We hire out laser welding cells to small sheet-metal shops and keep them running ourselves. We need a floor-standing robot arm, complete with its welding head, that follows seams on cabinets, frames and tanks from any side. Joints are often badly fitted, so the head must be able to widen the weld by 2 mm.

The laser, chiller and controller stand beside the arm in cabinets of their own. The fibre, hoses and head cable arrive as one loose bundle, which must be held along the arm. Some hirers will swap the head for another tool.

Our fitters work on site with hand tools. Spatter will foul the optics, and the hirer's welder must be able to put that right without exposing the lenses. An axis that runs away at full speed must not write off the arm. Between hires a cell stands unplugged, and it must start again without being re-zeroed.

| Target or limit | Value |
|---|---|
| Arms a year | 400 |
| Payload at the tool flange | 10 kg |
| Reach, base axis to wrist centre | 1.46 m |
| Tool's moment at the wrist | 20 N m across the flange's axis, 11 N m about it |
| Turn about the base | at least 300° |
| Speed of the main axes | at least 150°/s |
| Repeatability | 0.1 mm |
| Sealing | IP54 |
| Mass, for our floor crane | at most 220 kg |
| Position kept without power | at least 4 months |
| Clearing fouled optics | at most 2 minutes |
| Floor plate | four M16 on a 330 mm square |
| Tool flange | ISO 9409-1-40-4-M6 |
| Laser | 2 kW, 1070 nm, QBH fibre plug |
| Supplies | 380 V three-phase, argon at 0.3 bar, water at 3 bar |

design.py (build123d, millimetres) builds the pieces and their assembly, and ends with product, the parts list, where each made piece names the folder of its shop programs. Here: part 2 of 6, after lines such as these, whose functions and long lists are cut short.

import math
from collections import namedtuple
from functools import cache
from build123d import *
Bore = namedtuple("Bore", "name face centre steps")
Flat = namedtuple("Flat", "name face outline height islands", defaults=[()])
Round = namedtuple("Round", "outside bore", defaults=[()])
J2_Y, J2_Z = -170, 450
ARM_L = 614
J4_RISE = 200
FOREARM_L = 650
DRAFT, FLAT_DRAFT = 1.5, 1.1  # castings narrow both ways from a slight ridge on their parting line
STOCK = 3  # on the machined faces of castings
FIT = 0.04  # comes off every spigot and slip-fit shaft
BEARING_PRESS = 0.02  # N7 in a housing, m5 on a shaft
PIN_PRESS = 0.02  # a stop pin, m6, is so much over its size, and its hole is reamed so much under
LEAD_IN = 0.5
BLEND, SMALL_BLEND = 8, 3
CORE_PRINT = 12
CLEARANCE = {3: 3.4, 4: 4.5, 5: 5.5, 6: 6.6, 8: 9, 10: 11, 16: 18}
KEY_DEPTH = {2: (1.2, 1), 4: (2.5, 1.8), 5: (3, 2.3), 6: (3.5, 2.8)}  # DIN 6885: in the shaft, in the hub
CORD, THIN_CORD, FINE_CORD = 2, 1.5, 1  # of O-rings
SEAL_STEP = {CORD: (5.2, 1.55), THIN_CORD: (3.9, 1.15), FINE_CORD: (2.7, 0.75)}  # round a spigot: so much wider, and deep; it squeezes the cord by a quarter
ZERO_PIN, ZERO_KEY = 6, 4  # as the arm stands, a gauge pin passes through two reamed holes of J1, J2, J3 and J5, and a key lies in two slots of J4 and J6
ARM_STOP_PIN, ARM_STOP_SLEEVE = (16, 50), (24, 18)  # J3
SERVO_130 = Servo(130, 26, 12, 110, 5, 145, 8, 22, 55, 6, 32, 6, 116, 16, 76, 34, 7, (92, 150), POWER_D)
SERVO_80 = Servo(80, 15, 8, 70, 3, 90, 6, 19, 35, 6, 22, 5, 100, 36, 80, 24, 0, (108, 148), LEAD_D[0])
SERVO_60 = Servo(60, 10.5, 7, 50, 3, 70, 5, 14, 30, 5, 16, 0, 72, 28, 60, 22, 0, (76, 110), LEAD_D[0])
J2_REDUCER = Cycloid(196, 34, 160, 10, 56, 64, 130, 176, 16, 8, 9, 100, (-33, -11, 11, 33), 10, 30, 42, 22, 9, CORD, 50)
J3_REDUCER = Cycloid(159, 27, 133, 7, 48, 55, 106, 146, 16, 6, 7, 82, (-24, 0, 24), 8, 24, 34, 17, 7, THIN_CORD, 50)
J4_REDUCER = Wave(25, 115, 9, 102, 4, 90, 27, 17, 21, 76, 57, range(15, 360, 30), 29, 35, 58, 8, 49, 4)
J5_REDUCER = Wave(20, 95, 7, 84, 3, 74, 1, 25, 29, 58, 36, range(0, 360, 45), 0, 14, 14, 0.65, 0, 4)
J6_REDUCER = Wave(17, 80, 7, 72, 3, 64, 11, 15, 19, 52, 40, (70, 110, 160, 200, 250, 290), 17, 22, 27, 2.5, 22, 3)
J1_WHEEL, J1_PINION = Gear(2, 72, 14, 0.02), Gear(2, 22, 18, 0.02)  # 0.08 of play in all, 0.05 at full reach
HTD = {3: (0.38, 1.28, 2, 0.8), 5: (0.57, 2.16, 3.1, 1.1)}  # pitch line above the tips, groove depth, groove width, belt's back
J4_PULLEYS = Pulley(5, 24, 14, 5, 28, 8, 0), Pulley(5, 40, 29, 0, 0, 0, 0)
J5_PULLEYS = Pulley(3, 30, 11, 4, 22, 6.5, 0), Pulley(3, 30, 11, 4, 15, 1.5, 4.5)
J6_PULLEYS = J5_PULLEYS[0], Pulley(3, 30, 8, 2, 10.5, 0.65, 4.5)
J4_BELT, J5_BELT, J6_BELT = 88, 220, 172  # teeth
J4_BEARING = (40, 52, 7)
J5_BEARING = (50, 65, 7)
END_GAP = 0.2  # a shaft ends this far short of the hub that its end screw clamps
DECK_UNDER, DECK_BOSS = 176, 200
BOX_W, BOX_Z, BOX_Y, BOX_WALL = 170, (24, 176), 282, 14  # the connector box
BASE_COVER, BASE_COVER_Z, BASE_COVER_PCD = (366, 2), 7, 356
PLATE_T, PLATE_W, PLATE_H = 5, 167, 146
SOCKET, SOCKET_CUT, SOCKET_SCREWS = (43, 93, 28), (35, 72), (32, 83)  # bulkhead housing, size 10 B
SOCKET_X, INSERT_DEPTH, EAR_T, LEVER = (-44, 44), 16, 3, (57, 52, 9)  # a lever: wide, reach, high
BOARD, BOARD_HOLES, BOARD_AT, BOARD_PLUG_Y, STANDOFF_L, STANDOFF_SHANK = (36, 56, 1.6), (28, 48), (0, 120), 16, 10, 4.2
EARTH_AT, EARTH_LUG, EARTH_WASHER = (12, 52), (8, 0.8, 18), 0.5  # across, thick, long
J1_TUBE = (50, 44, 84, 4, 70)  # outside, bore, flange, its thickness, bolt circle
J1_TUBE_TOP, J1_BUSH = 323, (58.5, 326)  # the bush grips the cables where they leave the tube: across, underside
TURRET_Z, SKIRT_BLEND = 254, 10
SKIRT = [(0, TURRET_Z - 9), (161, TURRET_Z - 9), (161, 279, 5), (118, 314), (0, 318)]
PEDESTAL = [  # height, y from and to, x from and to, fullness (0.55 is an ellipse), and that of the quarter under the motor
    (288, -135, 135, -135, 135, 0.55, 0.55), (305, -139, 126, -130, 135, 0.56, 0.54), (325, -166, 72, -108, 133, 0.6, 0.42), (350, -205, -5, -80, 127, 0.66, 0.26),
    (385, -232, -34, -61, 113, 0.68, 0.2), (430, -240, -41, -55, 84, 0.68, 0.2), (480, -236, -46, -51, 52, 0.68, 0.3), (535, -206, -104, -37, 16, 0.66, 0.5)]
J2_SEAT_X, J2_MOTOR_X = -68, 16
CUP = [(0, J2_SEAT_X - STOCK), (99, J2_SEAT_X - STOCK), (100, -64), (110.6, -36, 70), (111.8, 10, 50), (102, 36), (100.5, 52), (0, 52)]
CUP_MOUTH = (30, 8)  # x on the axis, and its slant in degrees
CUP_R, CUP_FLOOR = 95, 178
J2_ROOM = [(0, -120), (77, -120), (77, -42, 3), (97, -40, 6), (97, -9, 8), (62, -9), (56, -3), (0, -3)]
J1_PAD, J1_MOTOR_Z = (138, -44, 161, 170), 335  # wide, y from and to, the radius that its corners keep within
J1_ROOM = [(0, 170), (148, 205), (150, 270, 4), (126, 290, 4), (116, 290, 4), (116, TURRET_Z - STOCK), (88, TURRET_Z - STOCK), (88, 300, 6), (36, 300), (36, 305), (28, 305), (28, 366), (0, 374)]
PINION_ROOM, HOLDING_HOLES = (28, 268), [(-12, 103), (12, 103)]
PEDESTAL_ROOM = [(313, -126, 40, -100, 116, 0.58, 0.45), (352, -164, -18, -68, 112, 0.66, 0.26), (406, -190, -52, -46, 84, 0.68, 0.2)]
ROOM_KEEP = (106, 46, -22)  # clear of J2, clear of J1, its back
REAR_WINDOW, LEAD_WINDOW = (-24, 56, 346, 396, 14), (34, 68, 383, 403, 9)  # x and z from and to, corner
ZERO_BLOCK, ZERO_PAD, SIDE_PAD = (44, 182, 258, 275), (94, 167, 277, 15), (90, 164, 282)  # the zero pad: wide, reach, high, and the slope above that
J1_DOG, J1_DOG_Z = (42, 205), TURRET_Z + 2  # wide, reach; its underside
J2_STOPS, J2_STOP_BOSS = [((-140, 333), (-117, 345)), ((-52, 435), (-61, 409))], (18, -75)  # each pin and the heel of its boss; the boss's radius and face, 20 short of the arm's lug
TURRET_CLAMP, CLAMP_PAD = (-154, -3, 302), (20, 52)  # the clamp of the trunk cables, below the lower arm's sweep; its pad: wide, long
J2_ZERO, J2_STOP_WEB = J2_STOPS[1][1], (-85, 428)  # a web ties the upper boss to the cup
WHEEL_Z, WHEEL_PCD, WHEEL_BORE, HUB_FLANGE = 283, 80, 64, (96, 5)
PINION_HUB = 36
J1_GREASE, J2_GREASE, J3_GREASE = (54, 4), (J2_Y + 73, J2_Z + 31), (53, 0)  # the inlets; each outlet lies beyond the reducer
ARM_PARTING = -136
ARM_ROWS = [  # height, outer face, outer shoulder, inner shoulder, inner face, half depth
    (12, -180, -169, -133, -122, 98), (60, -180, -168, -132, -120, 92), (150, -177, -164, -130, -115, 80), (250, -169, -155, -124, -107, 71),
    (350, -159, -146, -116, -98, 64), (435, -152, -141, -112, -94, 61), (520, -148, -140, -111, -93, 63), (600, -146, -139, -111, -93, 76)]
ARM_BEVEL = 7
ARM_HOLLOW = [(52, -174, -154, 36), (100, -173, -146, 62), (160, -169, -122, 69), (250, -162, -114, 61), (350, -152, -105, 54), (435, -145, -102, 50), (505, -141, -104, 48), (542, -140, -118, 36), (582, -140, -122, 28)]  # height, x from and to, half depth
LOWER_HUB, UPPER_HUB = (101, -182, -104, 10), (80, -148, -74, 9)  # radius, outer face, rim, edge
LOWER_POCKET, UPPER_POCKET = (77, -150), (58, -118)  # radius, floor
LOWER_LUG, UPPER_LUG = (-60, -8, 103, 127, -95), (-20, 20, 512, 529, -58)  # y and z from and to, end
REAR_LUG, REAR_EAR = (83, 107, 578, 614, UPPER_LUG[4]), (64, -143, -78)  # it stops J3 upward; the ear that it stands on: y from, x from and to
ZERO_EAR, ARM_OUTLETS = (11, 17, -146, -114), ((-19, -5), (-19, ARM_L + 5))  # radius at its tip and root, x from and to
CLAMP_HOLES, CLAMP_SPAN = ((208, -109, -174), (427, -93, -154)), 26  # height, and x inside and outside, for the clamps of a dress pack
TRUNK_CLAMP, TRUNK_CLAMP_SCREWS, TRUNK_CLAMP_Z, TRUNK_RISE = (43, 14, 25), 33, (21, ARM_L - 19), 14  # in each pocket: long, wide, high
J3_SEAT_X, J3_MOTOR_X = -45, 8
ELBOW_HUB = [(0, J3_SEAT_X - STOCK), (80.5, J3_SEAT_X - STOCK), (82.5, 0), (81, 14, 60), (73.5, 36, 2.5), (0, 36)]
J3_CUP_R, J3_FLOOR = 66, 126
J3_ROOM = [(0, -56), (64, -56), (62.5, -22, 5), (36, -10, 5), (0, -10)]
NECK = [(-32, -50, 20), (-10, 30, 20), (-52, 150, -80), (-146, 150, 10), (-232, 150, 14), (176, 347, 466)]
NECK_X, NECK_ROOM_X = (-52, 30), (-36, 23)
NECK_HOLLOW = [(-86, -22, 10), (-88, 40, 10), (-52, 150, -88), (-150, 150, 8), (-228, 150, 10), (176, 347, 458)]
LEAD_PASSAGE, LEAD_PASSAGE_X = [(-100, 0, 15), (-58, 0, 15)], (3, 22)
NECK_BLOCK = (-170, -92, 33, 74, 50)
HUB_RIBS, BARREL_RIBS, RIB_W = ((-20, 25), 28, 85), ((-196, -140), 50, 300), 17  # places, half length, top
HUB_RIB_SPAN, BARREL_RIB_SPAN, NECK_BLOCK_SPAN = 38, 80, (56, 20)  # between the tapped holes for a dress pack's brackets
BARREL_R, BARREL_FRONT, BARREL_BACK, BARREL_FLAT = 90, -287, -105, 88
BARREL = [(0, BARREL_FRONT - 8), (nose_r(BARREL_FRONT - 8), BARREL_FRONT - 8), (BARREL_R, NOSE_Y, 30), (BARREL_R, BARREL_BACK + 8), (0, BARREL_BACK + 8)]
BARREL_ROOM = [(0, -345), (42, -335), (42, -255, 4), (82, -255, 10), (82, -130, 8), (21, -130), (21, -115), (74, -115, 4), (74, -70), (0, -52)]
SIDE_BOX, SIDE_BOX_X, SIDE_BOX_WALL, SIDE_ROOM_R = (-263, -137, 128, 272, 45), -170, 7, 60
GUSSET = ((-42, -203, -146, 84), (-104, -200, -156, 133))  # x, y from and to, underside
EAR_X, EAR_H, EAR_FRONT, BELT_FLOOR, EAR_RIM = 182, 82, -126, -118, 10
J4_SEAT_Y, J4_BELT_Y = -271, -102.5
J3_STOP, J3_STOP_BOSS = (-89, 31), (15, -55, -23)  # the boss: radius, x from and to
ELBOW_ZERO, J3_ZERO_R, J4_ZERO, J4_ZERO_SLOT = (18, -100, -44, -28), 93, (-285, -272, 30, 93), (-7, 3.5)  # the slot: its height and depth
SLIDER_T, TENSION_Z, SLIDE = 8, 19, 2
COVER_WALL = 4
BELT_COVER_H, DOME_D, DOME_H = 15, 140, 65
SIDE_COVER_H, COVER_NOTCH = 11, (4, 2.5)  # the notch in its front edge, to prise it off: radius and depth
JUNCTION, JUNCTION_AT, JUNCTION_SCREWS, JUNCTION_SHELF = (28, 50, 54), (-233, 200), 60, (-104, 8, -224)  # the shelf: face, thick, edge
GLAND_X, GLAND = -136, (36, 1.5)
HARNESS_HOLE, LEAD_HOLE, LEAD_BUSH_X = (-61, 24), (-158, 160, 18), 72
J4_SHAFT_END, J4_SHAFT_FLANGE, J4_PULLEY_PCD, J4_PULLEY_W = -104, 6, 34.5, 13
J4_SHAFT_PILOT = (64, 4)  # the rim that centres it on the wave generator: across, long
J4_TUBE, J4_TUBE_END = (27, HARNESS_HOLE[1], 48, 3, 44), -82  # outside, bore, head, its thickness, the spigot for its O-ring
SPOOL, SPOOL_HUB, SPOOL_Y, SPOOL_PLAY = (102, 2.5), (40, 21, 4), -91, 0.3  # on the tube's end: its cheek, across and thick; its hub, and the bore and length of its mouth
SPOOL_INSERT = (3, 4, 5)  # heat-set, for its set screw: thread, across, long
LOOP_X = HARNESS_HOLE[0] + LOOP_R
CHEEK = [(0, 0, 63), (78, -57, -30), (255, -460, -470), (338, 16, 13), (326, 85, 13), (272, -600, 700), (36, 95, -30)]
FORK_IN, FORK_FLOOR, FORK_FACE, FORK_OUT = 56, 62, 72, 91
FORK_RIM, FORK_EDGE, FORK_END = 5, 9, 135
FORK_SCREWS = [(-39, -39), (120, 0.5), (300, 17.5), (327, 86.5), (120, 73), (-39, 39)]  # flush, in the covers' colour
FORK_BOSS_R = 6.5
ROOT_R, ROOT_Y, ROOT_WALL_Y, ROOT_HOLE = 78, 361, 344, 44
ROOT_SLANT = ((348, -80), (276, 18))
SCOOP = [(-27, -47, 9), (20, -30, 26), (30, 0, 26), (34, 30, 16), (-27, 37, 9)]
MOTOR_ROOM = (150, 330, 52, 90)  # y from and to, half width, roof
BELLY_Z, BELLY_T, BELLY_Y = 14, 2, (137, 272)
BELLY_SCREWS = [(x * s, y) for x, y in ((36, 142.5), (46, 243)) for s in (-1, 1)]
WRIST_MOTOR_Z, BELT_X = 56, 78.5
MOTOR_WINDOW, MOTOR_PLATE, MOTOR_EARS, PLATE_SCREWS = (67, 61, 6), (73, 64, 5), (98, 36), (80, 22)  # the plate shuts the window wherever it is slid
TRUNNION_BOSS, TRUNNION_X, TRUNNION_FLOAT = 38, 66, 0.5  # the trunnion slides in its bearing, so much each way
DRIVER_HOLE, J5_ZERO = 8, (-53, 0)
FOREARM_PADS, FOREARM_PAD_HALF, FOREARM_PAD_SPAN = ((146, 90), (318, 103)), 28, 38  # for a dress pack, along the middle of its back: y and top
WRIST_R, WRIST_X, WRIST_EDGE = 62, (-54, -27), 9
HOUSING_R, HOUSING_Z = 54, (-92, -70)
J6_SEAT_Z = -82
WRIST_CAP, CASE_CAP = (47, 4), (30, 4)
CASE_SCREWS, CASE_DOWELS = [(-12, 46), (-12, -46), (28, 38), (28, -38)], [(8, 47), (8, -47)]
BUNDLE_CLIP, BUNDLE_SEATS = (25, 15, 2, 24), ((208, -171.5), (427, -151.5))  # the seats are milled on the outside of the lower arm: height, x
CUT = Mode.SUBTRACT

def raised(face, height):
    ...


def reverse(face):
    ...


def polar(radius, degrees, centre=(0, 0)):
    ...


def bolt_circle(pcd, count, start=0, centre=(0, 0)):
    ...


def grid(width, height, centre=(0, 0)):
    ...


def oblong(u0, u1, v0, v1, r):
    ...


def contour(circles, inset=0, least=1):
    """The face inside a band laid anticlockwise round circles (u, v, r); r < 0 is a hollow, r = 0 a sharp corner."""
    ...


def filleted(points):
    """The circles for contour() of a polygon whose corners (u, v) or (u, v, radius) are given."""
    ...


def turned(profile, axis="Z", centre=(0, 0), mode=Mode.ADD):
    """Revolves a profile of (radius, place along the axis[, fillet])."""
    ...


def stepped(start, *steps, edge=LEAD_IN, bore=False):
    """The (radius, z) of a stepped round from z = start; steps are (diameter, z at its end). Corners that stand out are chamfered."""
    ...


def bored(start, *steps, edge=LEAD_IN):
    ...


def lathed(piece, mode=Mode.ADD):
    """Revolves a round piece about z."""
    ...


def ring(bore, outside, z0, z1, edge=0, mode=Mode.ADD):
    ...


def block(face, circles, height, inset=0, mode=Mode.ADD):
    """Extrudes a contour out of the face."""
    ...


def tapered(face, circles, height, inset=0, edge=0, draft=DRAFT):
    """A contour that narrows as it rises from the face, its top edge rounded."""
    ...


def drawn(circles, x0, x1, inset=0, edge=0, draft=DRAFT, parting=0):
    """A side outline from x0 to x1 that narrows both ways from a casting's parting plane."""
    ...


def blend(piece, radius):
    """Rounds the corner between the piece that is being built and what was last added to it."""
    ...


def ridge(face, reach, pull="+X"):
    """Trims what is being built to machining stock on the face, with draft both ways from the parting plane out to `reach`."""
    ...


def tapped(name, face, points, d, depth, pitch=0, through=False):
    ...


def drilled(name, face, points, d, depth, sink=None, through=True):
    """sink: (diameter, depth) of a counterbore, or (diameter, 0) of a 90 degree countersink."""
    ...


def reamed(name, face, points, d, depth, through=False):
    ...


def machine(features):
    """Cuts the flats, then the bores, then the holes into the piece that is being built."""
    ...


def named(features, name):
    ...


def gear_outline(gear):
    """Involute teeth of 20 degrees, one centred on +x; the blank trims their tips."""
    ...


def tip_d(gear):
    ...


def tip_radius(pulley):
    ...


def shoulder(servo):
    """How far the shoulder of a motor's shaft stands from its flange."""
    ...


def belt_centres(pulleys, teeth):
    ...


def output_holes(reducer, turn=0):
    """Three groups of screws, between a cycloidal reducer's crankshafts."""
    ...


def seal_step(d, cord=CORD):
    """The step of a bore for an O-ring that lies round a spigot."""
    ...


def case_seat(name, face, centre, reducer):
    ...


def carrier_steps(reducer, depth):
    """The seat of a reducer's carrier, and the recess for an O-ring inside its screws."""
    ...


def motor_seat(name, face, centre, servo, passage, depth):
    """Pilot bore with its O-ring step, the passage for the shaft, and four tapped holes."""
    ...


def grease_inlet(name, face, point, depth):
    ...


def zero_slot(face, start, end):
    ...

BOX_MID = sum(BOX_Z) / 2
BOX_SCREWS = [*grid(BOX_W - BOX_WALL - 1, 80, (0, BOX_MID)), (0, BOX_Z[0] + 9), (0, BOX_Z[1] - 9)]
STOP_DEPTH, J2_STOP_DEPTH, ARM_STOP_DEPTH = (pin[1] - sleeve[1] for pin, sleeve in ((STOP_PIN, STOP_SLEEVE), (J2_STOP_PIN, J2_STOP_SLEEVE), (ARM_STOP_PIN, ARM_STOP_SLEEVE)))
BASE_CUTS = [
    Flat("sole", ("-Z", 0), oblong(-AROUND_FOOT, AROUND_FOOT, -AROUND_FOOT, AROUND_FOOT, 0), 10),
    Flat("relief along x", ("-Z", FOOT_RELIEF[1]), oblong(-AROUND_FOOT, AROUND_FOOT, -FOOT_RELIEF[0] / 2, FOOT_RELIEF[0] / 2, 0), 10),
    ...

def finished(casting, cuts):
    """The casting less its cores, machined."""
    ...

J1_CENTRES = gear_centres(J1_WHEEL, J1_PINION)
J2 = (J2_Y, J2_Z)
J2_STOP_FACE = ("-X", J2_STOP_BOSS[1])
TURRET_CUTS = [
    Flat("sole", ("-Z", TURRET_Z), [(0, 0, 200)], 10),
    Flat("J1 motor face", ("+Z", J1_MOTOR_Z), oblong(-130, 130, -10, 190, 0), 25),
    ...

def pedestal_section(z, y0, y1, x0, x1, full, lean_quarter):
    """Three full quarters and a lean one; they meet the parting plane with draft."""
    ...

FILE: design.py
@cache
def turret_casting():
    with BuildPart() as cup:
        turned(CUP, "X", J2)
        split(bisect_by=Plane((CUP_MOUTH[0], J2_Y, 0), z_dir=polar(1, -CUP_MOUTH[1])), keep=Keep.BOTTOM)
    with BuildPart() as body:
        add(Solid.make_loft([pedestal_section(*row) for row in PEDESTAL]))
        turned(SKIRT)
        blend(body, SKIRT_BLEND)
        add(drawn(filleted([(-ZERO_PAD[1], TURRET_Z - 2, 5), (-ZERO_PAD[1], ZERO_PAD[2], 8), (ZERO_PAD[3] - ZERO_PAD[1], sum(ZERO_PAD[2:]), 8), (-115, sum(ZERO_PAD[2:]), 5), (-115, TURRET_Z - 2, 5)]),
                  -ZERO_PAD[0] / 2, ZERO_PAD[0] / 2, edge=SMALL_BLEND))
        blend(body, SMALL_BLEND)
        ridge(("-Z", TURRET_Z), SKIRT[1][0])
        add(cup.part)
        add([drawn(oblong(J1_PAD[1], J1_PAD[2] + 2, 262, J1_MOTOR_Z + STOCK + 2, 0), -J1_PAD[0] / 2, J1_PAD[0] / 2, edge=4) & Solid.make_cylinder(J1_PAD[3], J2_Z),
             drawn(oblong(-ZERO_BLOCK[1], -150, *ZERO_BLOCK[2:], 2), -ZERO_BLOCK[0] / 2, ZERO_BLOCK[0] / 2),
             drawn(oblong(-SIDE_PAD[0] / 2, SIDE_PAD[0] / 2, TURRET_Z + 4, SIDE_PAD[2], 4), -SIDE_PAD[1], -140, parting=-140),
             drawn(oblong(-J1_DOG[0] / 2, J1_DOG[0] / 2, J1_DOG_Z, SIDE_PAD[2] - 1, 3), -J1_DOG[1], -142, edge=2, parting=-142),
             drawn(oblong(TURRET_CLAMP[1] - CLAMP_PAD[1] / 2, TURRET_CLAMP[1] + CLAMP_PAD[1] / 2, SIDE_PAD[2] - 6, TURRET_CLAMP[2] + STOCK, 3), TURRET_CLAMP[0] - CLAMP_PAD[0] / 2, -110, edge=2, parting=-110),
             *(drawn([(*point, J2_STOP_BOSS[0]) for point in stop], J2_STOP_BOSS[1] - STOCK, 0) for stop in J2_STOPS),
             drawn([(*point, J2_STOP_BOSS[0] - 2) for point in (J2_STOPS[1][0], J2_STOP_WEB, J2_STOPS[1][1])], J2_SEAT_X - 1, 0)])
        turned([(0, J2_MOTOR_X + STOCK), (CUP_R, J2_MOTOR_X + STOCK, 3), (CUP_R + 4, 180), (0, 180)], "X", J2, CUT)
    with BuildPart() as core:
        turned(J1_ROOM)
        turned([(0, TURRET_Z - STOCK), (PINION_ROOM[0] + 9, TURRET_Z - STOCK), (PINION_ROOM[0] + 9, 299), (0, 299)], "Z", (0, J1_CENTRES + 30), CUT)
        turned([(0, PINION_ROOM[1]), (PINION_ROOM[0], PINION_ROOM[1], 3), (PINION_ROOM[0], 366), (0, 374)], "Z", (0, J1_CENTRES))
    with BuildPart() as pedestal_core:  # it opens to the rear and, for the leads of J2, into the cup
        add(Solid.make_loft([pedestal_section(*row) for row in PEDESTAL_ROOM]))
        block(("+X", -150), [(*J2, ROOM_KEEP[0])], 300, mode=CUT)
        block(reverse(J2_STOP_FACE), [(*J2_STOPS[0][0], J2_STOP_BOSS[0] - 1)], J2_STOP_DEPTH + 8, mode=CUT)
        block(("+Z", 300), [(0, 0, ROOM_KEEP[1])], 120, mode=CUT)
        block(("+Y", ROOM_KEEP[2]), oblong(-150, 150, 300, 420, 0), 100, mode=CUT)
        block(("+Y", -66), oblong(*REAR_WINDOW), 90)
        block(("+Y", -150), oblong(*LEAD_WINDOW), 90)
    with BuildPart() as gear_core:
        turned(J2_ROOM, "X", J2)
    return body.part, core.part + pedestal_core.part, gear_core.part


def make_turret():
    return finished(turret_casting(), TURRET_CUTS)


# ======== Lower arm

ELBOW_AXIS = (0, ARM_L)
J2_OUT_X, J3_OUT_X = J2_SEAT_X - J2_REDUCER.out_z, J3_SEAT_X - J3_REDUCER.out_z
ARM_CUTS = [tapped("clamp screws", face, [(s * CLAMP_SPAN / 2, z) for s in (-1, 1)], 5, 10, through=True) for z, *sides in CLAMP_HOLES for face in zip(("+X", "-X"), sides)]
ARM_CUTS += [Flat("clip seat", ("-X", x), oblong(-50, -1, z - 11, z + 11, 6), 6) for z, x in BUNDLE_SEATS]
ARM_ZERO = (J2_ZERO[0] - J2_Y, J2_ZERO[1] - J2_Z)
ARM_CUTS += [reamed("zero pin", ("+X", ZERO_EAR[3]), [ARM_ZERO], ZERO_PIN, ZERO_EAR[3] - ZERO_EAR[2], through=True), reamed("zero pin", ("+X", UPPER_LUG[4]), [(0, ARM_L - J3_ZERO_R)], ZERO_PIN, 12)]
for joint, centre, reducer, hub, pocket, out_x, turn, clamp_z, outlet in (("J2", (0, 0), J2_REDUCER, LOWER_HUB, LOWER_POCKET, J2_OUT_X, 30, TRUNK_CLAMP_Z[0], ARM_OUTLETS[0]),
                                                                          ("J3", ELBOW_AXIS, J3_REDUCER, UPPER_HUB, UPPER_POCKET, J3_OUT_X, 90, TRUNK_CLAMP_Z[1], ARM_OUTLETS[1])):
    ARM_CUTS += [
        Flat(joint + " rim", ("+X", hub[2]), [(*centre, hub[0] + 0.5)], STOCK + 1),
        Flat(joint + " screw face", ("-X", pocket[1]), [(*centre, pocket[0] - 5)], STOCK + 1),
        Bore(joint + " carrier seat", ("+X", hub[2]), centre, [(reducer.body + 3, hub[2] - out_x - 5), *carrier_steps(reducer, hub[2] - out_x)]),
        tapped("trunk clamp screws", ("-X", pocket[1]), [(s * TRUNK_CLAMP_SCREWS / 2, clamp_z) for s in (-1, 1)], 4, 8),
        tapped("grease outlet", ("-X", pocket[1]), [outlet], 8, 10, 1, through=out_x - pocket[1]),
        drilled(joint + " carrier screws", ("+X", out_x), [(centre[0] + y, centre[1] + z) for y, z in output_holes(reducer, turn)], CLEARANCE[reducer.out_screw], out_x - pocket[1])]


def arm_section(z, outer, outer_shoulder, inner_shoulder, inner, half):
    """Flat inside and outside, with bevelled corners and a ridge on the parting line."""
    lean = lambda x: half - abs(x - ARM_PARTING) * math.tan(math.radians(2))
    side = [(inner, half - ARM_BEVEL, 4), (inner_shoulder, lean(inner_shoulder), 6), (ARM_PARTING, half), (outer_shoulder, lean(outer_shoulder), 4), (outer, half - ARM_BEVEL, 4)]
    return Pos(0, 0, z) * contour(filleted(side + [(x, -y, *r) for x, y, *r in side[::-1]]))


def arm_hub(hub, pocket, out_x, reducer):
    """Profiles of a hub, of the pocket that the core forms in it, and of the one that the pattern draws."""
    radius, outer, rim, edge = hub
    slope = math.tan(math.radians(DRAFT))
    return ([(0, outer), (radius - (ARM_PARTING - outer) * slope, outer, edge), (radius, ARM_PARTING), (radius - (rim - ARM_PARTING) * slope, rim + STOCK), (0, rim + STOCK)],
            [(0, pocket[1] - STOCK), (pocket[0], pocket[1] - STOCK, 4), (pocket[0] + 2, outer - 20), (0, outer - 20)],
            [(0, out_x + STOCK), (reducer.out_d / 2 - STOCK, out_x + STOCK, 2), (reducer.out_d / 2 - 2.5, out_x + 8), (reducer.body / 2 - 2, out_x + 8, 3), (reducer.body / 2 - 1, rim + 10), (0, rim + 10)])


@cache
def arm_casting():
    lower, upper = arm_hub(LOWER_HUB, LOWER_POCKET, J2_OUT_X, J2_REDUCER), arm_hub(UPPER_HUB, UPPER_POCKET, J3_OUT_X, J3_REDUCER)
    with BuildPart() as body:
        loft([arm_section(*row) for row in ARM_ROWS])
        for hub, centre in ((lower, (0, 0)), (upper, ELBOW_AXIS)):
            turned(hub[0], "X", centre)
            blend(body, BLEND)
        for lug in (LOWER_LUG, UPPER_LUG):
            add(drawn(oblong(*lug[:4], 8), -130, lug[4], edge=2, parting=ARM_PARTING))
            blend(body, SMALL_BLEND)
        add([drawn(oblong(REAR_EAR[0], REAR_LUG[1] + 1, REAR_LUG[2] - 1, REAR_LUG[3] + 1, 7), *REAR_EAR[1:], edge=2, parting=ARM_PARTING),
             drawn(oblong(*REAR_LUG[:4], 6), -130, REAR_LUG[4], edge=2, parting=ARM_PARTING),
             drawn([(*ARM_ZERO, ZERO_EAR[0]), (0.82 * ARM_ZERO[0], 0.82 * ARM_ZERO[1], ZERO_EAR[1])], *ZERO_EAR[2:], edge=2, parting=ARM_PARTING)])
        turned(lower[2], "X", mode=CUT)
        turned(upper[2], "X", ELBOW_AXIS, CUT)
    with BuildPart() as core:  # the harness runs through it from pocket to pocket
        loft([Pos(0, 0, z) * contour(oblong(x0, x1, -half, half, 6)) for z, x0, x1, half in ARM_HOLLOW])
        turned(lower[1], "X")
        turned(upper[1], "X", ELBOW_AXIS)
    return body.part, core.part


def make_lower_arm():
    return finished(arm_casting(), ARM_CUTS)


# ======== Elbow housing

J4 = (0, J4_RISE)
J4_MOTOR = (belt_centres(J4_PULLEYS, J4_BELT), J4_RISE)
SLIDER_W = SERVO_60.frame


def keyhole(barrel, ear, end, corner, throat):
    """The outline round the J4 belt, in (x, z)."""
    reach = math.sqrt((barrel + throat) ** 2 - (ear + throat) ** 2) + 0.5
    return [(*J4, barrel), (reach, J4_RISE - ear - throat, -throat), (end - corner, J4_RISE - ear + corner, corner), (end - corner, J4_RISE + ear - corner, corner), (reach, J4_RISE + ear + throat, -throat)]


BELT_CASE = keyhole(BARREL_R, EAR_H / 2, EAR_X, 10, 12)
BELT_ROOM = keyhole(BARREL_R - 13, EAR_H / 2 - EAR_RIM, EAR_X - EAR_RIM, 6, 12)
BELT_COVER_SCREWS = [*(polar(BARREL_R - 7, a, J4) for a in (50, 100, 150, 210, 260, 310)), (EAR_X - 6, J4_RISE), (118, J4_RISE + EAR_H / 2 - 6), (118, J4_RISE - EAR_H / 2 + 6)]
SIDE_BOX_MID = (SIDE_BOX[0] + SIDE_BOX[1]) / 2, (SIDE_BOX[2] + SIDE_BOX[3]) / 2
SIDE_COVER_SCREWS = grid(SIDE_BOX[1] - SIDE_BOX[0] - 43, SIDE_BOX[3] - SIDE_BOX[2] - 43, SIDE_BOX_MID)
slot_of = lambda centre, d, travel: [(centre[0] - travel, centre[1], d / 2), (centre[0] + travel, centre[1], d / 2)]


def rib_cuts(name, places, half, top, span, screw, depth):
    """Faced tops with two tapped holes each, for the brackets of a dress pack."""
    return [*(Flat(name, ("+Z", top), oblong(-half - 4, half + 4, y - RIB_W / 2 - 4, y + RIB_W / 2 + 4, 6), STOCK + 1) for y in places),
            tapped(name + " screws", ("+Z", top), [(side * span / 2, y) for y in places for side in (-1, 1)], screw, depth)]


NECK_BLOCK_MID = sum(NECK_BLOCK[:2]) / 2, sum(NECK_BLOCK[2:4]) / 2
ELBOW_CUTS = [
    *rib_cuts("barrel pad", *BARREL_RIBS, BARREL_RIB_SPAN, 5, 10), *rib_cuts("hub pad", *HUB_RIBS, HUB_RIB_SPAN, 6, 11),
    Flat("neck pad", ("+X", NECK_BLOCK[4]), oblong(NECK_BLOCK[0] - 4, NECK_BLOCK[1] + 4, NECK_BLOCK[2] - 4, NECK_BLOCK[3] + 4, 9), STOCK + 1),
    tapped("neck pad screws", ("+X", NECK_BLOCK[4]), grid(*NECK_BLOCK_SPAN, NECK_BLOCK_MID), 6, 12),
    Flat("J3 reducer face", ("-X", J3_SEAT_X), [(0, 0, J3_REDUCER.od / 2 + 2)], 14),
    Flat("zero pad", ("+X", ELBOW_ZERO[3]), oblong(-30, 30, ELBOW_ZERO[1] - 20, -ELBOW_HUB[2][0] - 0.5, 0), 32),
    Flat("side cover face", ("-X", SIDE_BOX_X), oblong(SIDE_BOX[0] - 20, SIDE_BOX[1] + 20, SIDE_BOX[2] - 20, SIDE_BOX[3] + 20, 0), 10),
    Flat("J3 motor face", ("+X", J3_MOTOR_X), [(0, 0, J3_FLOOR / 2)], STOCK + 1),
    Flat("J4 motor face", ("+X", J4_MOTOR[0] - SERVO_60.frame / 2 - 5), oblong(EAR_FRONT - 24, EAR_FRONT, J4_RISE - 62, J4_RISE + 62, 10), 90),
    Flat("front", ("-Y", BARREL_FRONT), [(*J4, 100)], 10),
    Flat("belt cover face", ("+Y", BARREL_BACK), oblong(-100, EAR_X + 10, J4_RISE - 98, J4_RISE + 98, 0), 10),
    Flat("belt room", ("+Y", BELT_FLOOR), BELT_ROOM, 20),
    Flat("J4 motor pilot", ("+Y", EAR_FRONT - 1), slot_of(J4_MOTOR, SERVO_60.pilot + 0.2, SLIDE), 10),
    *(Flat("J4 motor slot", ("+Y", EAR_FRONT - 1), slot_of(p, CLEARANCE[5], SLIDE), 10) for p in bolt_circle(SERVO_60.pcd, 4, 45, J4_MOTOR)),
    case_seat("J3 reducer", ("-X", J3_SEAT_X), (0, 0), J3_REDUCER),
    tapped("J3 case screws", ("-X", J3_SEAT_X), bolt_circle(J3_REDUCER.pcd, J3_REDUCER.count), 6, 17),
    tapped("side cover screws", ("-X", SIDE_BOX_X), SIDE_COVER_SCREWS, 4, 10),
    *motor_seat("J3 motor", ("+X", J3_MOTOR_X), (0, 0), SERVO_80, 40, 20),
    grease_inlet("J3", ("+X", J3_MOTOR_X), J3_GREASE, 30),
    Flat("stop face", ("-X", J3_STOP_BOSS[1]), [(*J3_STOP, J3_STOP_BOSS[0] + 1)], STOCK + 1),
    reamed("stop pin", ("-X", J3_STOP_BOSS[1]), [J3_STOP], ARM_STOP_PIN[0] - PIN_PRESS, ARM_STOP_DEPTH, through=True),
    reamed("zero pin", ("+X", ELBOW_ZERO[3]), [(0, -J3_ZERO_R)], ZERO_PIN, ELBOW_ZERO[3] - ELBOW_ZERO[2], through=True),
    zero_slot(("+X", J4_ZERO[3] - J4_ZERO_SLOT[1]), *((y, J4_RISE + J4_ZERO_SLOT[0]) for y in (J4_ZERO[0] - 2, J4_ZERO[1] + 2))),
    tapped("junction screws", ("-X", JUNCTION_SHELF[0]), [(JUNCTION_AT[0], JUNCTION_AT[1] + s * JUNCTION_SCREWS / 2) for s in (-1, 1)], 4, JUNCTION_SHELF[1], through=True),
    drilled("tension screws", ("+X", EAR_X + 1), [(BELT_FLOOR + SLIDER_T / 2, J4_RISE + s * TENSION_Z) for s in (-1, 1)], CLEARANCE[4], EAR_RIM + 1, (8, 1.5)),
    drilled("J4 motor leads", ("+X", BARREL_R), [LEAD_HOLE[:2]], LEAD_HOLE[2], 26),
    Bore("J4 reducer", ("-Y", BARREL_FRONT), J4, [(J4_REDUCER.od + 3, J4_SEAT_Y - BARREL_FRONT), (J4_REDUCER.body, 33, LEAD_IN)]),
    tapped("J4 case screws", ("-Y", J4_SEAT_Y), bolt_circle(J4_REDUCER.pcd, 12, 0, J4), 4, 10),
    Bore("drive shaft bearing", ("+Y", BELT_FLOOR), J4, [(J4_BEARING[1] - BEARING_PRESS, J4_BEARING[2], LEAD_IN), (J4_BEARING[1] - 4, 13)]),
    drilled("wrist harness", ("+Y", BELT_FLOOR), [(HARNESS_HOLE[0], J4_RISE)], HARNESS_HOLE[1], 12),
    tapped("belt cover screws", ("+Y", BARREL_BACK), BELT_COVER_SCREWS, 4, 9),
    Bore("gland seat", ("+Y", SIDE_BOX[1]), (GLAND_X, J4_RISE), [(GLAND[0] + 14, 4.5)]),
    tapped("gland", ("+Y", SIDE_BOX[1] - 4.5), [(GLAND_X, J4_RISE)], GLAND[0], 9, GLAND[1], through=True),
]


def ribs(places, half, top, deep):
    bars = [drawn(oblong(y - RIB_W / 2 - 1, y + RIB_W / 2 + 1, top - deep, top + STOCK, 0), -half, half) for y in places]
    return [bar.fillet(RIB_W / 2 - 2, [e for e in bar.edges().filter_by(Axis.Z) if abs(e.center().X) > 1]) for bar in bars]

@cache
def elbow_casting():
    with BuildPart() as body:
        turned(BARREL, "Y", J4)
        with Locations((BARREL_FLAT, BARREL_FRONT + 20, J4_RISE)):
            Box(10, BARREL_BACK - BARREL_FRONT - 36, 60, align=(Align.MIN, Align.MIN, Align.CENTER), mode=CUT)
        ear = drawn(oblong(EAR_FRONT - 6, BARREL_BACK + 9, J4_RISE - EAR_H / 2 - 2, J4_RISE + EAR_H / 2 + 2, 0), 70, EAR_X, parting=70, draft=FLAT_DRAFT)
        add(ear.fillet(10, ear.edges().filter_by(Axis.Y).group_by(Axis.X)[-1]))
        ridge(("-Y", BARREL_FRONT), BARREL_R)
        ridge(("+Y", BARREL_BACK), EAR_X)
        for solid, radius in ((drawn(oblong(*SIDE_BOX), SIDE_BOX_X - STOCK, -20), BLEND), (drawn(NECK, *NECK_X, edge=3), BLEND), *((rib, SMALL_BLEND) for rib in ribs(*BARREL_RIBS, 36))):
            add(solid)
            blend(body, radius)
        turned(ELBOW_HUB, "X")
        loft([Plane.YZ.offset(x) * contour(oblong(y0, y1, under, 150, 4)) for x, y0, y1, under in GUSSET], ruled=True)
        add([*ribs(*HUB_RIBS, 19),
             drawn(oblong(*NECK_BLOCK[:4], 3), 20, NECK_BLOCK[4] + STOCK, parting=20, edge=1.5),
             drawn([(*J3_STOP, J3_STOP_BOSS[0])], J3_STOP_BOSS[1] - STOCK, -40, parting=-40),
             drawn(oblong(-ELBOW_ZERO[0] / 2, ELBOW_ZERO[0] / 2, ELBOW_ZERO[1], -75, 2), ELBOW_ZERO[2], 0),
             drawn(oblong(*J4_ZERO[:2], J4_RISE - J4_ZERO[2] / 2, J4_RISE + J4_ZERO[2] / 2, 2), 70, J4_ZERO[3], parting=70)])
        turned(J3_ROOM, "X", mode=CUT)
    with BuildPart() as core:
        turned(BARREL_ROOM, "Y", J4)
        add(drawn(oblong(*SIDE_BOX[:4], SIDE_ROOM_R), SIDE_BOX_X - 45, -35, SIDE_BOX_WALL))
        add(drawn(NECK_HOLLOW, *NECK_ROOM_X, edge=SMALL_BLEND))
        add(drawn(LEAD_PASSAGE, *LEAD_PASSAGE_X))
        block(("-X", J3_STOP_BOSS[2]), [(*J3_STOP, J3_STOP_BOSS[0])], 20, mode=CUT)
        block(("+X", JUNCTION_SHELF[0]), oblong(SIDE_BOX[0], JUNCTION_SHELF[2], *SIDE_BOX[2:4], 0), JUNCTION_SHELF[1], mode=CUT)
        turned([(0, J3_MOTOR_X + STOCK), (J3_CUP_R, J3_MOTOR_X + STOCK, 2), (J3_CUP_R + 1, 37), (J3_CUP_R - 1, 66), (0, 66)], "X")
    return body.part, core.part


def make_elbow_housing():
    return finished(elbow_casting(), ELBOW_CUTS)


def cover_casting(face, outline, room, height, edge, bosses, inset=0):
    """A shallow pan with machining stock on its rim, and the core that leaves a boss at each screw."""
    rim = raised(face, -STOCK)
    with BuildPart() as core:
        add(tapered(rim, room[0], height + STOCK - COVER_WALL, room[1], max(edge - COVER_WALL, 2)))
        add(tapered(reverse(rim), room[0], CORE_PRINT, room[1], draft=3))
        for boss in bosses:
            add(tapered(reverse(raised(face, height - COVER_WALL + 1)), boss, height - COVER_WALL + STOCK + 0.5), mode=CUT)
    return tapered(rim, outline, height + STOCK, inset - STOCK * math.tan(math.radians(DRAFT)), edge), core.part


def rim_face(face):
    return Flat("rim", reverse(face), oblong(-400, 400, -400, 400, 0), STOCK + 1)


BELT_COVER_FACE, SIDE_COVER_FACE = ("+Y", BARREL_BACK), ("-X", SIDE_BOX_X)
BELT_COVER_CUTS = [rim_face(BELT_COVER_FACE), drilled("screws", raised(BELT_COVER_FACE, BELT_COVER_H), BELT_COVER_SCREWS, CLEARANCE[4], BELT_COVER_H, (7.5, 6))]
SIDE_COVER_CUTS = [rim_face(SIDE_COVER_FACE), drilled("screws", raised(SIDE_COVER_FACE, SIDE_COVER_H), SIDE_COVER_SCREWS, CLEARANCE[4], SIDE_COVER_H, (8, 5))]


@cache
def belt_cover_casting():
    dome, top = [(LOOP_X, J4_RISE, DOME_D / 2)], raised(BELT_COVER_FACE, BELT_COVER_H - COVER_WALL - 1)
    pan, core = cover_casting(BELT_COVER_FACE, BELT_CASE, (BELT_ROOM, 1), BELT_COVER_H, 5, [])
    return pan + tapered(raised(top, 2), dome, DOME_H - BELT_COVER_H + COVER_WALL - 1, 0, 12), core + tapered(top, dome, DOME_H - BELT_COVER_H + 1, COVER_WALL, 12 - COVER_WALL)


def make_belt_cover():
    return finished(belt_cover_casting(), BELT_COVER_CUTS)


@cache
def side_cover_casting():
    inset = -SIDE_BOX_X * math.tan(math.radians(DRAFT))
    pan, core = cover_casting(SIDE_COVER_FACE, oblong(*SIDE_BOX), (oblong(*SIDE_BOX[:4], SIDE_ROOM_R), inset + SIDE_BOX_WALL), SIDE_COVER_H, 6, [], inset)
    notch = [(SIDE_BOX[0] + inset + COVER_NOTCH[1] - COVER_NOTCH[0], SIDE_BOX_MID[1], COVER_NOTCH[0])]
    return pan - tapered(reverse(raised(SIDE_COVER_FACE, SIDE_COVER_H)), notch, SIDE_COVER_H + STOCK + 1), core


def make_side_cover():
    return finished(side_cover_casting(), SIDE_COVER_CUTS)


# ======== Forearm

J4_OUT_Y = FOREARM_L + J4_SEAT_Y - J4_REDUCER.out_z
motor_place = lambda pulleys, belt: (math.sqrt(belt_centres(pulleys, belt) ** 2 - WRIST_MOTOR_Z**2), WRIST_MOTOR_Z)
J5_MOTOR, J6_MOTOR = motor_place(J5_PULLEYS, J5_BELT), motor_place(J6_PULLEYS, J6_BELT)
CHEEK_POCKET = [(y, z, r - FORK_RIM) for y, z, r in CHEEK]
FORK_BOSSES = [[(*p, FORK_BOSS_R)] for p in FORK_SCREWS]
J4_OUT_HOLES = [polar(J4_REDUCER.out_pcd / 2, a) for a in J4_REDUCER.out_angles]
FOREARM_CUTS = [
    Flat("root", ("+Y", ROOT_Y), [(0, 0, 120)], 10),
    *(cut for y, top in FOREARM_PADS for cut in rib_cuts("pad", [y], FOREARM_PAD_HALF, top, FOREARM_PAD_SPAN, 5, 8)),
    Flat("screw face", ("-Y", ROOT_WALL_Y), [(0, 0, J4_REDUCER.out_pcd / 2 + 4.5)], STOCK + 1),
    Flat("belly", ("-Z", BELLY_Z), oblong(-FORK_IN + 1, FORK_IN - 1, FORK_END - 14, BELLY_Y[1] + 4, 6), STOCK + 1),
    Bore("J4 output", ("+Y", ROOT_Y), (0, 0), [(J4_REDUCER.out_d, ROOT_Y - J4_OUT_Y, LEAD_IN), (J4_TUBE[2] + 0.2, ROOT_Y - J4_OUT_Y + J4_TUBE[3]), (ROOT_HOLE, ROOT_Y - ROOT_WALL_Y + STOCK + 1)]),
    drilled("J4 output screws", ("+Y", J4_OUT_Y), J4_OUT_HOLES, CLEARANCE[4], J4_OUT_Y - ROOT_WALL_Y),
    drilled("driver holes", ("-Y", FORK_END), [(x, z) for x, z in J4_OUT_HOLES if z > BELLY_Z], DRIVER_HOLE, MOTOR_ROOM[0] - FORK_END),
    zero_slot(("+X", J4_ZERO[3] - 2 - J4_ZERO_SLOT[1]), (ROOT_WALL_Y - 3, J4_ZERO_SLOT[0]), (ROOT_Y, J4_ZERO_SLOT[0])),
    reamed("zero pin", ("-X", -FORK_FLOOR), [J5_ZERO], ZERO_PIN, FORK_FLOOR - FORK_IN, through=True),
    tapped("belly screws", ("-Z", BELLY_Z), BELLY_SCREWS, 4, 7.5),
    Bore("J5 reducer", ("-X", -FORK_FLOOR), (0, 0), [(J5_REDUCER.body, FORK_FLOOR - FORK_IN + 1, LEAD_IN)]),
    tapped("J5 case screws", ("-X", -FORK_FLOOR), bolt_circle(J5_REDUCER.pcd, 12), 3, FORK_FLOOR - FORK_IN, through=True),
    Flat("bearing boss", ("+X", TRUNNION_X), [(0, 0, TRUNNION_BOSS + 4)], 10),
    Bore("wrist bearing", ("+X", TRUNNION_X), (0, 0), [(J5_BEARING[1] - BEARING_PRESS, TRUNNION_X - FORK_IN + 1, LEAD_IN)]),
]
for way, side, (y, z) in (("-X", -1, J5_MOTOR), ("+X", 1, J6_MOTOR)):
    FOREARM_CUTS += [
        Flat("cover face", (way, side * FORK_FACE), [(u, v, r + 1) for u, v, r in CHEEK], 12),
        Flat("belt pocket", (way, side * FORK_FLOOR), CHEEK_POCKET, 11, FORK_BOSSES + [[(0, 0, TRUNNION_BOSS)]] * (side > 0)),
        Flat("motor window", (way, side * (MOTOR_ROOM[2] - 3)), oblong(y - MOTOR_WINDOW[0] / 2, y + MOTOR_WINDOW[0] / 2, z - MOTOR_WINDOW[1] / 2, z + MOTOR_WINDOW[1] / 2, MOTOR_WINDOW[2]), 14),
        tapped("motor plate screws", (way, side * FORK_FLOOR), grid(*PLATE_SCREWS, (y, z)), 4, 7.5),
        tapped("cover screws", (way, side * FORK_FACE), FORK_SCREWS, 4, 9)]


@cache
def forearm_casting():
    swell = -FORK_FACE * math.tan(math.radians(DRAFT))
    with BuildPart() as root:
        turned([(0, 250), (ROOT_R, 250), (ROOT_R, ROOT_Y + 8), (0, ROOT_Y + 8)], "Y")
        ridge(("+Y", ROOT_Y), ROOT_R)
        add(drawn(filleted([*ROOT_SLANT, (ROOT_SLANT[1][0], 100), (400, 100), (400, -110), (ROOT_SLANT[0][0], -110)]), -90, 90, draft=4), mode=Mode.INTERSECT)
    with BuildPart() as body:
        add(drawn(CHEEK, -FORK_FACE - STOCK, FORK_FACE + STOCK, swell))
        add(root.part)
        add([rib for y, top in FOREARM_PADS for rib in ribs([y], FOREARM_PAD_HALF, top, 16)])
        add([drawn(oblong(ROOT_WALL_Y - 1, ROOT_Y - 2, -J4_ZERO[2] / 2, 1, 2), 60, J4_ZERO[3] - 2, parting=60),
             *(drawn(oblong(-CHEEK[0][2] - 4, -55, z, z + 5, 2), -FORK_FACE - 1, -30, parting=-30) for z in (-6.5, 1.5))])
    with BuildPart() as core:
        block(("+Z", -110), oblong(-FORK_IN, FORK_IN, -130, FORK_END, 30), 250)
        block(("+Z", -110), oblong(-FORK_IN + 0.5, FORK_IN - 0.5, 90, BELLY_Y[1] + 8, 4), 110 + BELLY_Z - STOCK)
        add(drawn(oblong(-110, 400, -100, 130, 10), -70, 70), mode=Mode.INTERSECT)
        add(drawn(filleted([(MOTOR_ROOM[0], 0), (MOTOR_ROOM[1] - 52, 0), (MOTOR_ROOM[1] - 36, 22), (MOTOR_ROOM[1], 22, 4), (MOTOR_ROOM[1], MOTOR_ROOM[3], 8), (MOTOR_ROOM[0] + 45, MOTOR_ROOM[3], 40), (MOTOR_ROOM[0], MOTOR_ROOM[3] - 8, 8)]), -MOTOR_ROOM[2], MOTOR_ROOM[2], edge=SMALL_BLEND, draft=0.5))
        block(("-Y", ROOT_WALL_Y - STOCK), SCOOP, 90)
        add([Solid.make_cylinder(6.5, 14.5, Plane.XY.offset(BELLY_Z - STOCK - 0.5)).translate((*p, 0)).fuse(Solid.make_box(14, 13, 14.5).translate((p[0] - 14 * (p[0] < 0), p[1] - 6.5, BELLY_Z - STOCK - 0.5))) for p in BELLY_SCREWS[2:]], mode=CUT)
    return body.part, core.part


def make_forearm():
    return finished(forearm_casting(), FOREARM_CUTS)


def fork_cover_cuts(way):
    face = (way, int(way[0] + "1") * FORK_FACE)
    return [rim_face(face), drilled("screws", raised(face, FORK_OUT - FORK_FACE), FORK_SCREWS, CLEARANCE[4], FORK_OUT - FORK_FACE, (9, 0))]


@cache
def fork_cover_casting(way):
    face = (way, int(way[0] + "1") * FORK_FACE)
    wall = contour(CHEEK, -COVER_WALL).outer_wire()
    bosses = [[(*p, FORK_BOSS_R), (*tuple(wall.closest_points(p)[0])[:2], FORK_BOSS_R + SMALL_BLEND)] for p in FORK_SCREWS]  # each runs out into the wall
    return cover_casting(face, CHEEK, (CHEEK, COVER_WALL), FORK_OUT - FORK_FACE, FORK_EDGE, bosses)


@cache
def make_right_fork_cover():
    return finished(fork_cover_casting("+X"), fork_cover_cuts("+X"))


def make_left_fork_cover():
    with BuildPart() as cover:
        add(mirror(make_right_fork_cover(), Plane.YZ, mode=Mode.PRIVATE))
    return cover.part


# ======== Wrist body

J5_FLANGE_X = -FORK_FLOOR - J5_REDUCER.flange
J5_OUT_X = J5_FLANGE_X + J5_REDUCER.out_z
J5_HEAD_X = WRIST_X[1] - 7.5
J6_CASE_SEAL = seal_step(J6_REDUCER.body, FINE_CORD)
WRIST_CUTS = [
    Flat("gear case face", ("+X", WRIST_X[1]), oblong(-80, 80, HOUSING_Z[1], 80, 0), 90),
    Flat("outer face", ("-X", WRIST_X[0]), oblong(-80, 80, -110, 80, 0), 10),
    Flat("underside", ("-Z", HOUSING_Z[0]), [(0, 0, 80)], 10),
    Bore("cap", ("+X", WRIST_X[1]), (0, 0), [(WRIST_CAP[0], WRIST_CAP[1] - 1, LEAD_IN), (WRIST_CAP[0] - 2, WRIST_X[1] - J5_HEAD_X)]),
    Bore("J5 output", ("-X", WRIST_X[0]), (0, 0), [(J5_REDUCER.body + 3, J5_OUT_X - 3 - WRIST_X[0]), (J5_REDUCER.out_d, J5_OUT_X - WRIST_X[0], LEAD_IN)]),
    drilled("J5 output screws", ("-X", J5_OUT_X), [polar(J5_REDUCER.out_pcd / 2, a) for a in J5_REDUCER.out_angles], CLEARANCE[4], J5_HEAD_X - J5_OUT_X),
    Bore("J6 reducer", ("-Z", HOUSING_Z[0]), (0, 0), [(J6_REDUCER.od + 1, J6_SEAT_Z - HOUSING_Z[0]), (J6_CASE_SEAL[0], J6_SEAT_Z - HOUSING_Z[0] + J6_CASE_SEAL[1]),
                                                      (J6_REDUCER.body, HOUSING_Z[1] - HOUSING_Z[0] + 0.5, 0.3)]),
    tapped("J6 case screws", ("-Z", J6_SEAT_Z), bolt_circle(J6_REDUCER.pcd, 12, 15), 3, 7),
    drilled("gear case screws", ("-Z", HOUSING_Z[0]), CASE_SCREWS, CLEARANCE[4], HOUSING_Z[1] - HOUSING_Z[0], (8, 8)),
    reamed("gear case dowels", ("-Z", HOUSING_Z[0]), CASE_DOWELS, 4, HOUSING_Z[1] - HOUSING_Z[0], through=True),
    reamed("zero pin", ("-X", WRIST_X[0]), [J5_ZERO], ZERO_PIN, 9),
    zero_slot(("-X", WRIST_X[0] + 5), (-WRIST_R - 4, 0), (1 - WRIST_R, 0)),
    zero_slot(("-Z", HOUSING_Z[0] + 3), (0, J6_REDUCER.od / 2 - 2), (0, HOUSING_R + 2)),
]


@cache
def wrist_casting():
    back, front = WRIST_X
    with BuildPart() as upright:  # the housing's wall runs up into the disc
        turned([(0, -80), (HOUSING_R - 0.5, -80), (HOUSING_R - 0.5, -52, 40), (HOUSING_R + 10, -22), (0, -22)])
        turned([(0, back - 6), (WRIST_R, back - 6), (WRIST_R, front - 1, WRIST_EDGE), (WRIST_R - 12, front + 0.5), (WRIST_R - 15, front + 6), (0, front + 6)], "X")
        ridge(("-X", back), WRIST_R, "+Y")
        ridge(("+X", front), WRIST_R, "+Y")
    with BuildPart() as body:
        ring(0, 2 * HOUSING_R, HOUSING_Z[0] - 6, HOUSING_Z[1] + 6)
        ridge(("-Z", HOUSING_Z[0]), HOUSING_R, "+Y")
        ridge(("+Z", HOUSING_Z[1]), HOUSING_R, "+Y")
        add(upright.part)
    return (body.part,)


def make_wrist_body():
    return finished(wrist_casting(), WRIST_CUTS)


# ======== Pieces of the base and of J1

PLATE_FACE = ("+Y", BOX_Y + PLATE_T)
PLATE_INSIDE = ("-Y", BOX_Y)
PLATE_OUTLINE = oblong(-PLATE_W / 2, PLATE_W / 2, BOX_MID - PLATE_H / 2, BOX_MID + PLATE_H / 2, 5)
PLATE_WINDOWS = [oblong(x - SOCKET_CUT[0] / 2, x + SOCKET_CUT[0] / 2, BOX_MID - SOCKET_CUT[1] / 2, BOX_MID + SOCKET_CUT[1] / 2, 2) for x in SOCKET_X]
PLATE_HOLES = [drilled("plate screws", PLATE_FACE, BOX_SCREWS, CLEARANCE[5], PLATE_T),
               drilled("standoffs", PLATE_FACE, grid(*BOARD_HOLES, BOARD_AT), STANDOFF_SHANK, PLATE_T),
               tapped("connector screws", PLATE_FACE, [p for x in SOCKET_X for p in grid(*SOCKET_SCREWS, (x, BOX_MID))], 4, PLATE_T, through=True),
               tapped("earth screw", PLATE_FACE, [EARTH_AT], 4, PLATE_T, through=True)]


def plate(face, thickness, outline, windows, holes):
    """A flat piece that hangs under the face."""
    with BuildPart() as piece:
        block(raised(face, -thickness), outline, thickness)
        for window in windows:
            block(raised(face, -thickness), window, thickness, mode=CUT)
        machine(holes)
    return piece.part


def make_connector_plate():
    return plate(PLATE_FACE, PLATE_T, PLATE_OUTLINE, PLATE_WINDOWS, PLATE_HOLES)


BASE_COVER_FACE, BASE_COVER_OUTLINE = ("+Z", BASE_COVER_Z), [(0, 0, BASE_COVER[0] / 2)]
BASE_COVER_HOLES = [drilled("screws", BASE_COVER_FACE, named(BASE_CUTS, "cover screws").points, CLEARANCE[4], BASE_COVER[1])]


def make_base_cover():
    return plate(BASE_COVER_FACE, BASE_COVER[1], BASE_COVER_OUTLINE, [], BASE_COVER_HOLES)


def make_battery_board():
    holes = drilled("screws", ("+Z", BOARD[2]), grid(*BOARD_HOLES), 3.2, BOARD[2])
    return plate(holes.face, BOARD[2], oblong(-BOARD[0] / 2, BOARD[0] / 2, -BOARD[1] / 2, BOARD[1] / 2, 0), [], [holes])


def round_piece(shape, cuts=()):
    with BuildPart() as piece:
        lathed(shape)
        machine(cuts)
    return piece.part


def gear_piece(gear, start, shape, cuts):
    """The blank less the gaps between its teeth."""
    with BuildPart() as piece:
        lathed(shape)
        with BuildSketch(Plane.XY.offset(start - 1)) as gaps:
            Circle(tip_d(gear) / 2 + 2)
            add(gear_outline(gear), mode=CUT)
        extrude(gaps.sketch, gear.width + 1.5, mode=CUT)
        machine(cuts)
    return piece.part


J1_TUBE_Z = DECK_UNDER - J1_TUBE[3]
J1_TUBE_SHAPE = Round(stepped(J1_TUBE_Z, (J1_TUBE[2], DECK_UNDER), (J1_TUBE[0] - FIT, J1_TUBE_TOP), edge=1), bored(J1_TUBE_Z, (J1_TUBE[1], J1_TUBE_TOP), edge=1))
J1_TUBE_CUTS = [drilled("screws", ("-Z", J1_TUBE_Z), bolt_circle(J1_TUBE[4], 3), CLEARANCE[4], J1_TUBE[3])]


def make_j1_tube():
    return round_piece(J1_TUBE_SHAPE, J1_TUBE_CUTS)


CENTRE_GEAR_SHAPE = Round(stepped(0, (tip_d(J1_WHEEL), J1_WHEEL.width), edge=0), bored(0, (WHEEL_BORE, J1_WHEEL.width)))
CENTRE_GEAR_CUTS = [drilled("screws", ("+Z", J1_WHEEL.width), bolt_circle(WHEEL_PCD, 8), CLEARANCE[5], J1_WHEEL.width, (10, 7))]


def make_j1_centre_gear():
    return gear_piece(J1_WHEEL, 0, CENTRE_GEAR_SHAPE, CENTRE_GEAR_CUTS)


PINION_L = SERVO_130.shaft_l - shoulder(SERVO_130) + END_GAP
J1_PINION_SHAPE = Round(stepped(0, (tip_d(J1_PINION), J1_PINION.width), (PINION_HUB, PINION_L), edge=0), bored(0, (SERVO_130.shaft, PINION_L)))


def hub_keyway(d, key, length):
    """DIN 6885, on +x."""
    return Flat("keyway", ("+Z", -1), oblong(0, d / 2 + KEY_DEPTH[key][1], -key / 2, key / 2, 0), length + 2)


def make_j1_pinion():
    return gear_piece(J1_PINION, 0, J1_PINION_SHAPE, [hub_keyway(SERVO_130.shaft, SERVO_130.key, PINION_L)])


# ======== Pieces of J4; z runs back along the axis, as y does in the elbow housing

J4_INPUT_Y = J4_SEAT_Y + J4_REDUCER.depth + J4_REDUCER.in_l
J4_JOURNAL = J4_BEARING[0] + BEARING_PRESS
J4_SHAFT_START = J4_INPUT_Y - J4_SHAFT_PILOT[1]
J4_SHAFT_SHAPE = Round(stepped(J4_SHAFT_START, (J4_SHAFT_PILOT[0], J4_INPUT_Y + J4_SHAFT_FLANGE), (J4_JOURNAL, J4_SHAFT_END)), bored(J4_SHAFT_START, (J4_REDUCER.in_d, J4_INPUT_Y), (J4_REDUCER.bore, J4_SHAFT_END)))
J4_SHAFT_CUTS = [drilled("flange screws", ("-Z", J4_INPUT_Y), bolt_circle(J4_REDUCER.in_pcd, 6), CLEARANCE[4], J4_SHAFT_FLANGE),
                 tapped("pulley screws", ("+Z", J4_SHAFT_END), bolt_circle(J4_PULLEY_PCD, 6), 3, 5)]


def make_j4_drive_shaft():
    return round_piece(J4_SHAFT_SHAPE, J4_SHAFT_CUTS)


J4_PULLEY_Y = (J4_BELT_Y - J4_PULLEY_W / 2, J4_BELT_Y + J4_PULLEY_W / 2)
J4_PULLEY_SHAPE = Round(stepped(J4_PULLEY_Y[0], (2 * tip_radius(J4_PULLEYS[1]), J4_PULLEY_Y[1]), edge=0), bored(J4_PULLEY_Y[0], (J4_JOURNAL + FIT, J4_SHAFT_END), (J4_REDUCER.bore, J4_PULLEY_Y[1])))
J4_PULLEY_CUTS = [drilled("screws", ("+Z", J4_PULLEY_Y[1]), bolt_circle(J4_PULLEY_PCD, 6), CLEARANCE[3], J4_PULLEY_Y[1] - J4_SHAFT_END)]
J4_GROOVE_R = HTD[5][2] / 2
J4_GROOVE_AT = tip_radius(J4_PULLEYS[1]) - HTD[5][1] + J4_GROOVE_R


def make_j4_pulley():
    with BuildPart() as pulley:
        add(round_piece(J4_PULLEY_SHAPE, J4_PULLEY_CUTS))
        with BuildSketch(Plane.XY.offset(J4_PULLEY_Y[0])) as grooves:  # HTD 5M
            with PolarLocations(J4_GROOVE_AT + 2, J4_PULLEYS[1].teeth):
                SlotCenterToCenter(4, 2 * J4_GROOVE_R)
        extrude(grooves.sketch, J4_PULLEY_W, mode=CUT)
    return pulley.part


J4_FACE_Y = J4_SEAT_Y - J4_REDUCER.out_z
J4_TUBE_SHAPE = Round(stepped(J4_FACE_Y - J4_TUBE[3], (J4_TUBE[2], J4_FACE_Y - SEAL_STEP[THIN_CORD][1]), (J4_TUBE[4], J4_FACE_Y), (J4_TUBE[0], J4_TUBE_END), edge=0.3),
                      bored(J4_FACE_Y - J4_TUBE[3], (J4_TUBE[1], J4_TUBE_END), edge=0.4))


def make_j4_tube():
    return round_piece(J4_TUBE_SHAPE)


SPOOL_CUTS = [drilled("set screw", ("+Y", SPOOL_HUB[0] / 2), [(0, (SPOOL_Y + SPOOL[1] + J4_TUBE_END) / 2)], SPOOL_INSERT[1], (SPOOL_HUB[0] - J4_TUBE[0]) / 2)]


def make_lead_spool():
    """Its rounded mouth covers the tube's rim, and its cheek keeps the leads' loop from pulley and belt."""
    (cheek, thick), (hub, mouth, long), bore = SPOOL, SPOOL_HUB, J4_TUBE[0] + SPOOL_PLAY
    with BuildPart() as spool:
        turned([(bore / 2 + LEAD_IN, SPOOL_Y), (cheek / 2, SPOOL_Y, 1), (cheek / 2, SPOOL_Y + thick, 1), (hub / 2, SPOOL_Y + thick), (hub / 2, J4_TUBE_END + long, 3),
                (mouth / 2, J4_TUBE_END + long, 3), (mouth / 2, J4_TUBE_END, 0.5), (bore / 2, J4_TUBE_END), (bore / 2, SPOOL_Y + LEAD_IN)])
        machine(SPOOL_CUTS)
    return spool.part


SLIDER_FACE = ("+Z", SLIDER_T)
SLIDER_OUTLINE = oblong(-SLIDER_W / 2, SLIDER_W / 2, -SLIDER_W / 2, SLIDER_W / 2, 5)
SLIDER_WINDOWS = [[(0, 0, 23)]]
SLIDER_HOLES = [tapped("motor screws", SLIDER_FACE, bolt_circle(SERVO_60.pcd, 4, 45), 5, SLIDER_T, through=True),
                tapped("tension screws", ("+X", SLIDER_W / 2), [(s * TENSION_Z, SLIDER_T / 2) for s in (-1, 1)], 4, 11)]


def make_j4_slider():
    return plate(SLIDER_FACE, SLIDER_T, SLIDER_OUTLINE, SLIDER_WINDOWS, SLIDER_HOLES)


# ======== Pieces of the forearm

BELLY_FACE = ("+Z", BELLY_Z)
BELLY_OUTLINE = oblong(2 - FORK_IN, FORK_IN - 2, *BELLY_Y, 6)
BELLY_HOLES = [drilled("screws", BELLY_FACE, BELLY_SCREWS, CLEARANCE[4], BELLY_T)]


def make_belly_cover():
    return plate(BELLY_FACE, BELLY_T, BELLY_OUTLINE, [], BELLY_HOLES)


MOTOR_PLATE_FACE = ("+Z", MOTOR_PLATE[2])
PLATE_CORNER = [(MOTOR_EARS[0] / 2, MOTOR_EARS[1] / 2, 4), (MOTOR_PLATE[0] / 2, MOTOR_EARS[1] / 2, 3), (MOTOR_PLATE[0] / 2, MOTOR_PLATE[1] / 2, 8)]
PLATE_HALF = PLATE_CORNER + [(-u, v, r) for u, v, r in PLATE_CORNER[::-1]]
MOTOR_PLATE_OUTLINE = filleted(PLATE_HALF + [(-u, -v, r) for u, v, r in PLATE_HALF])
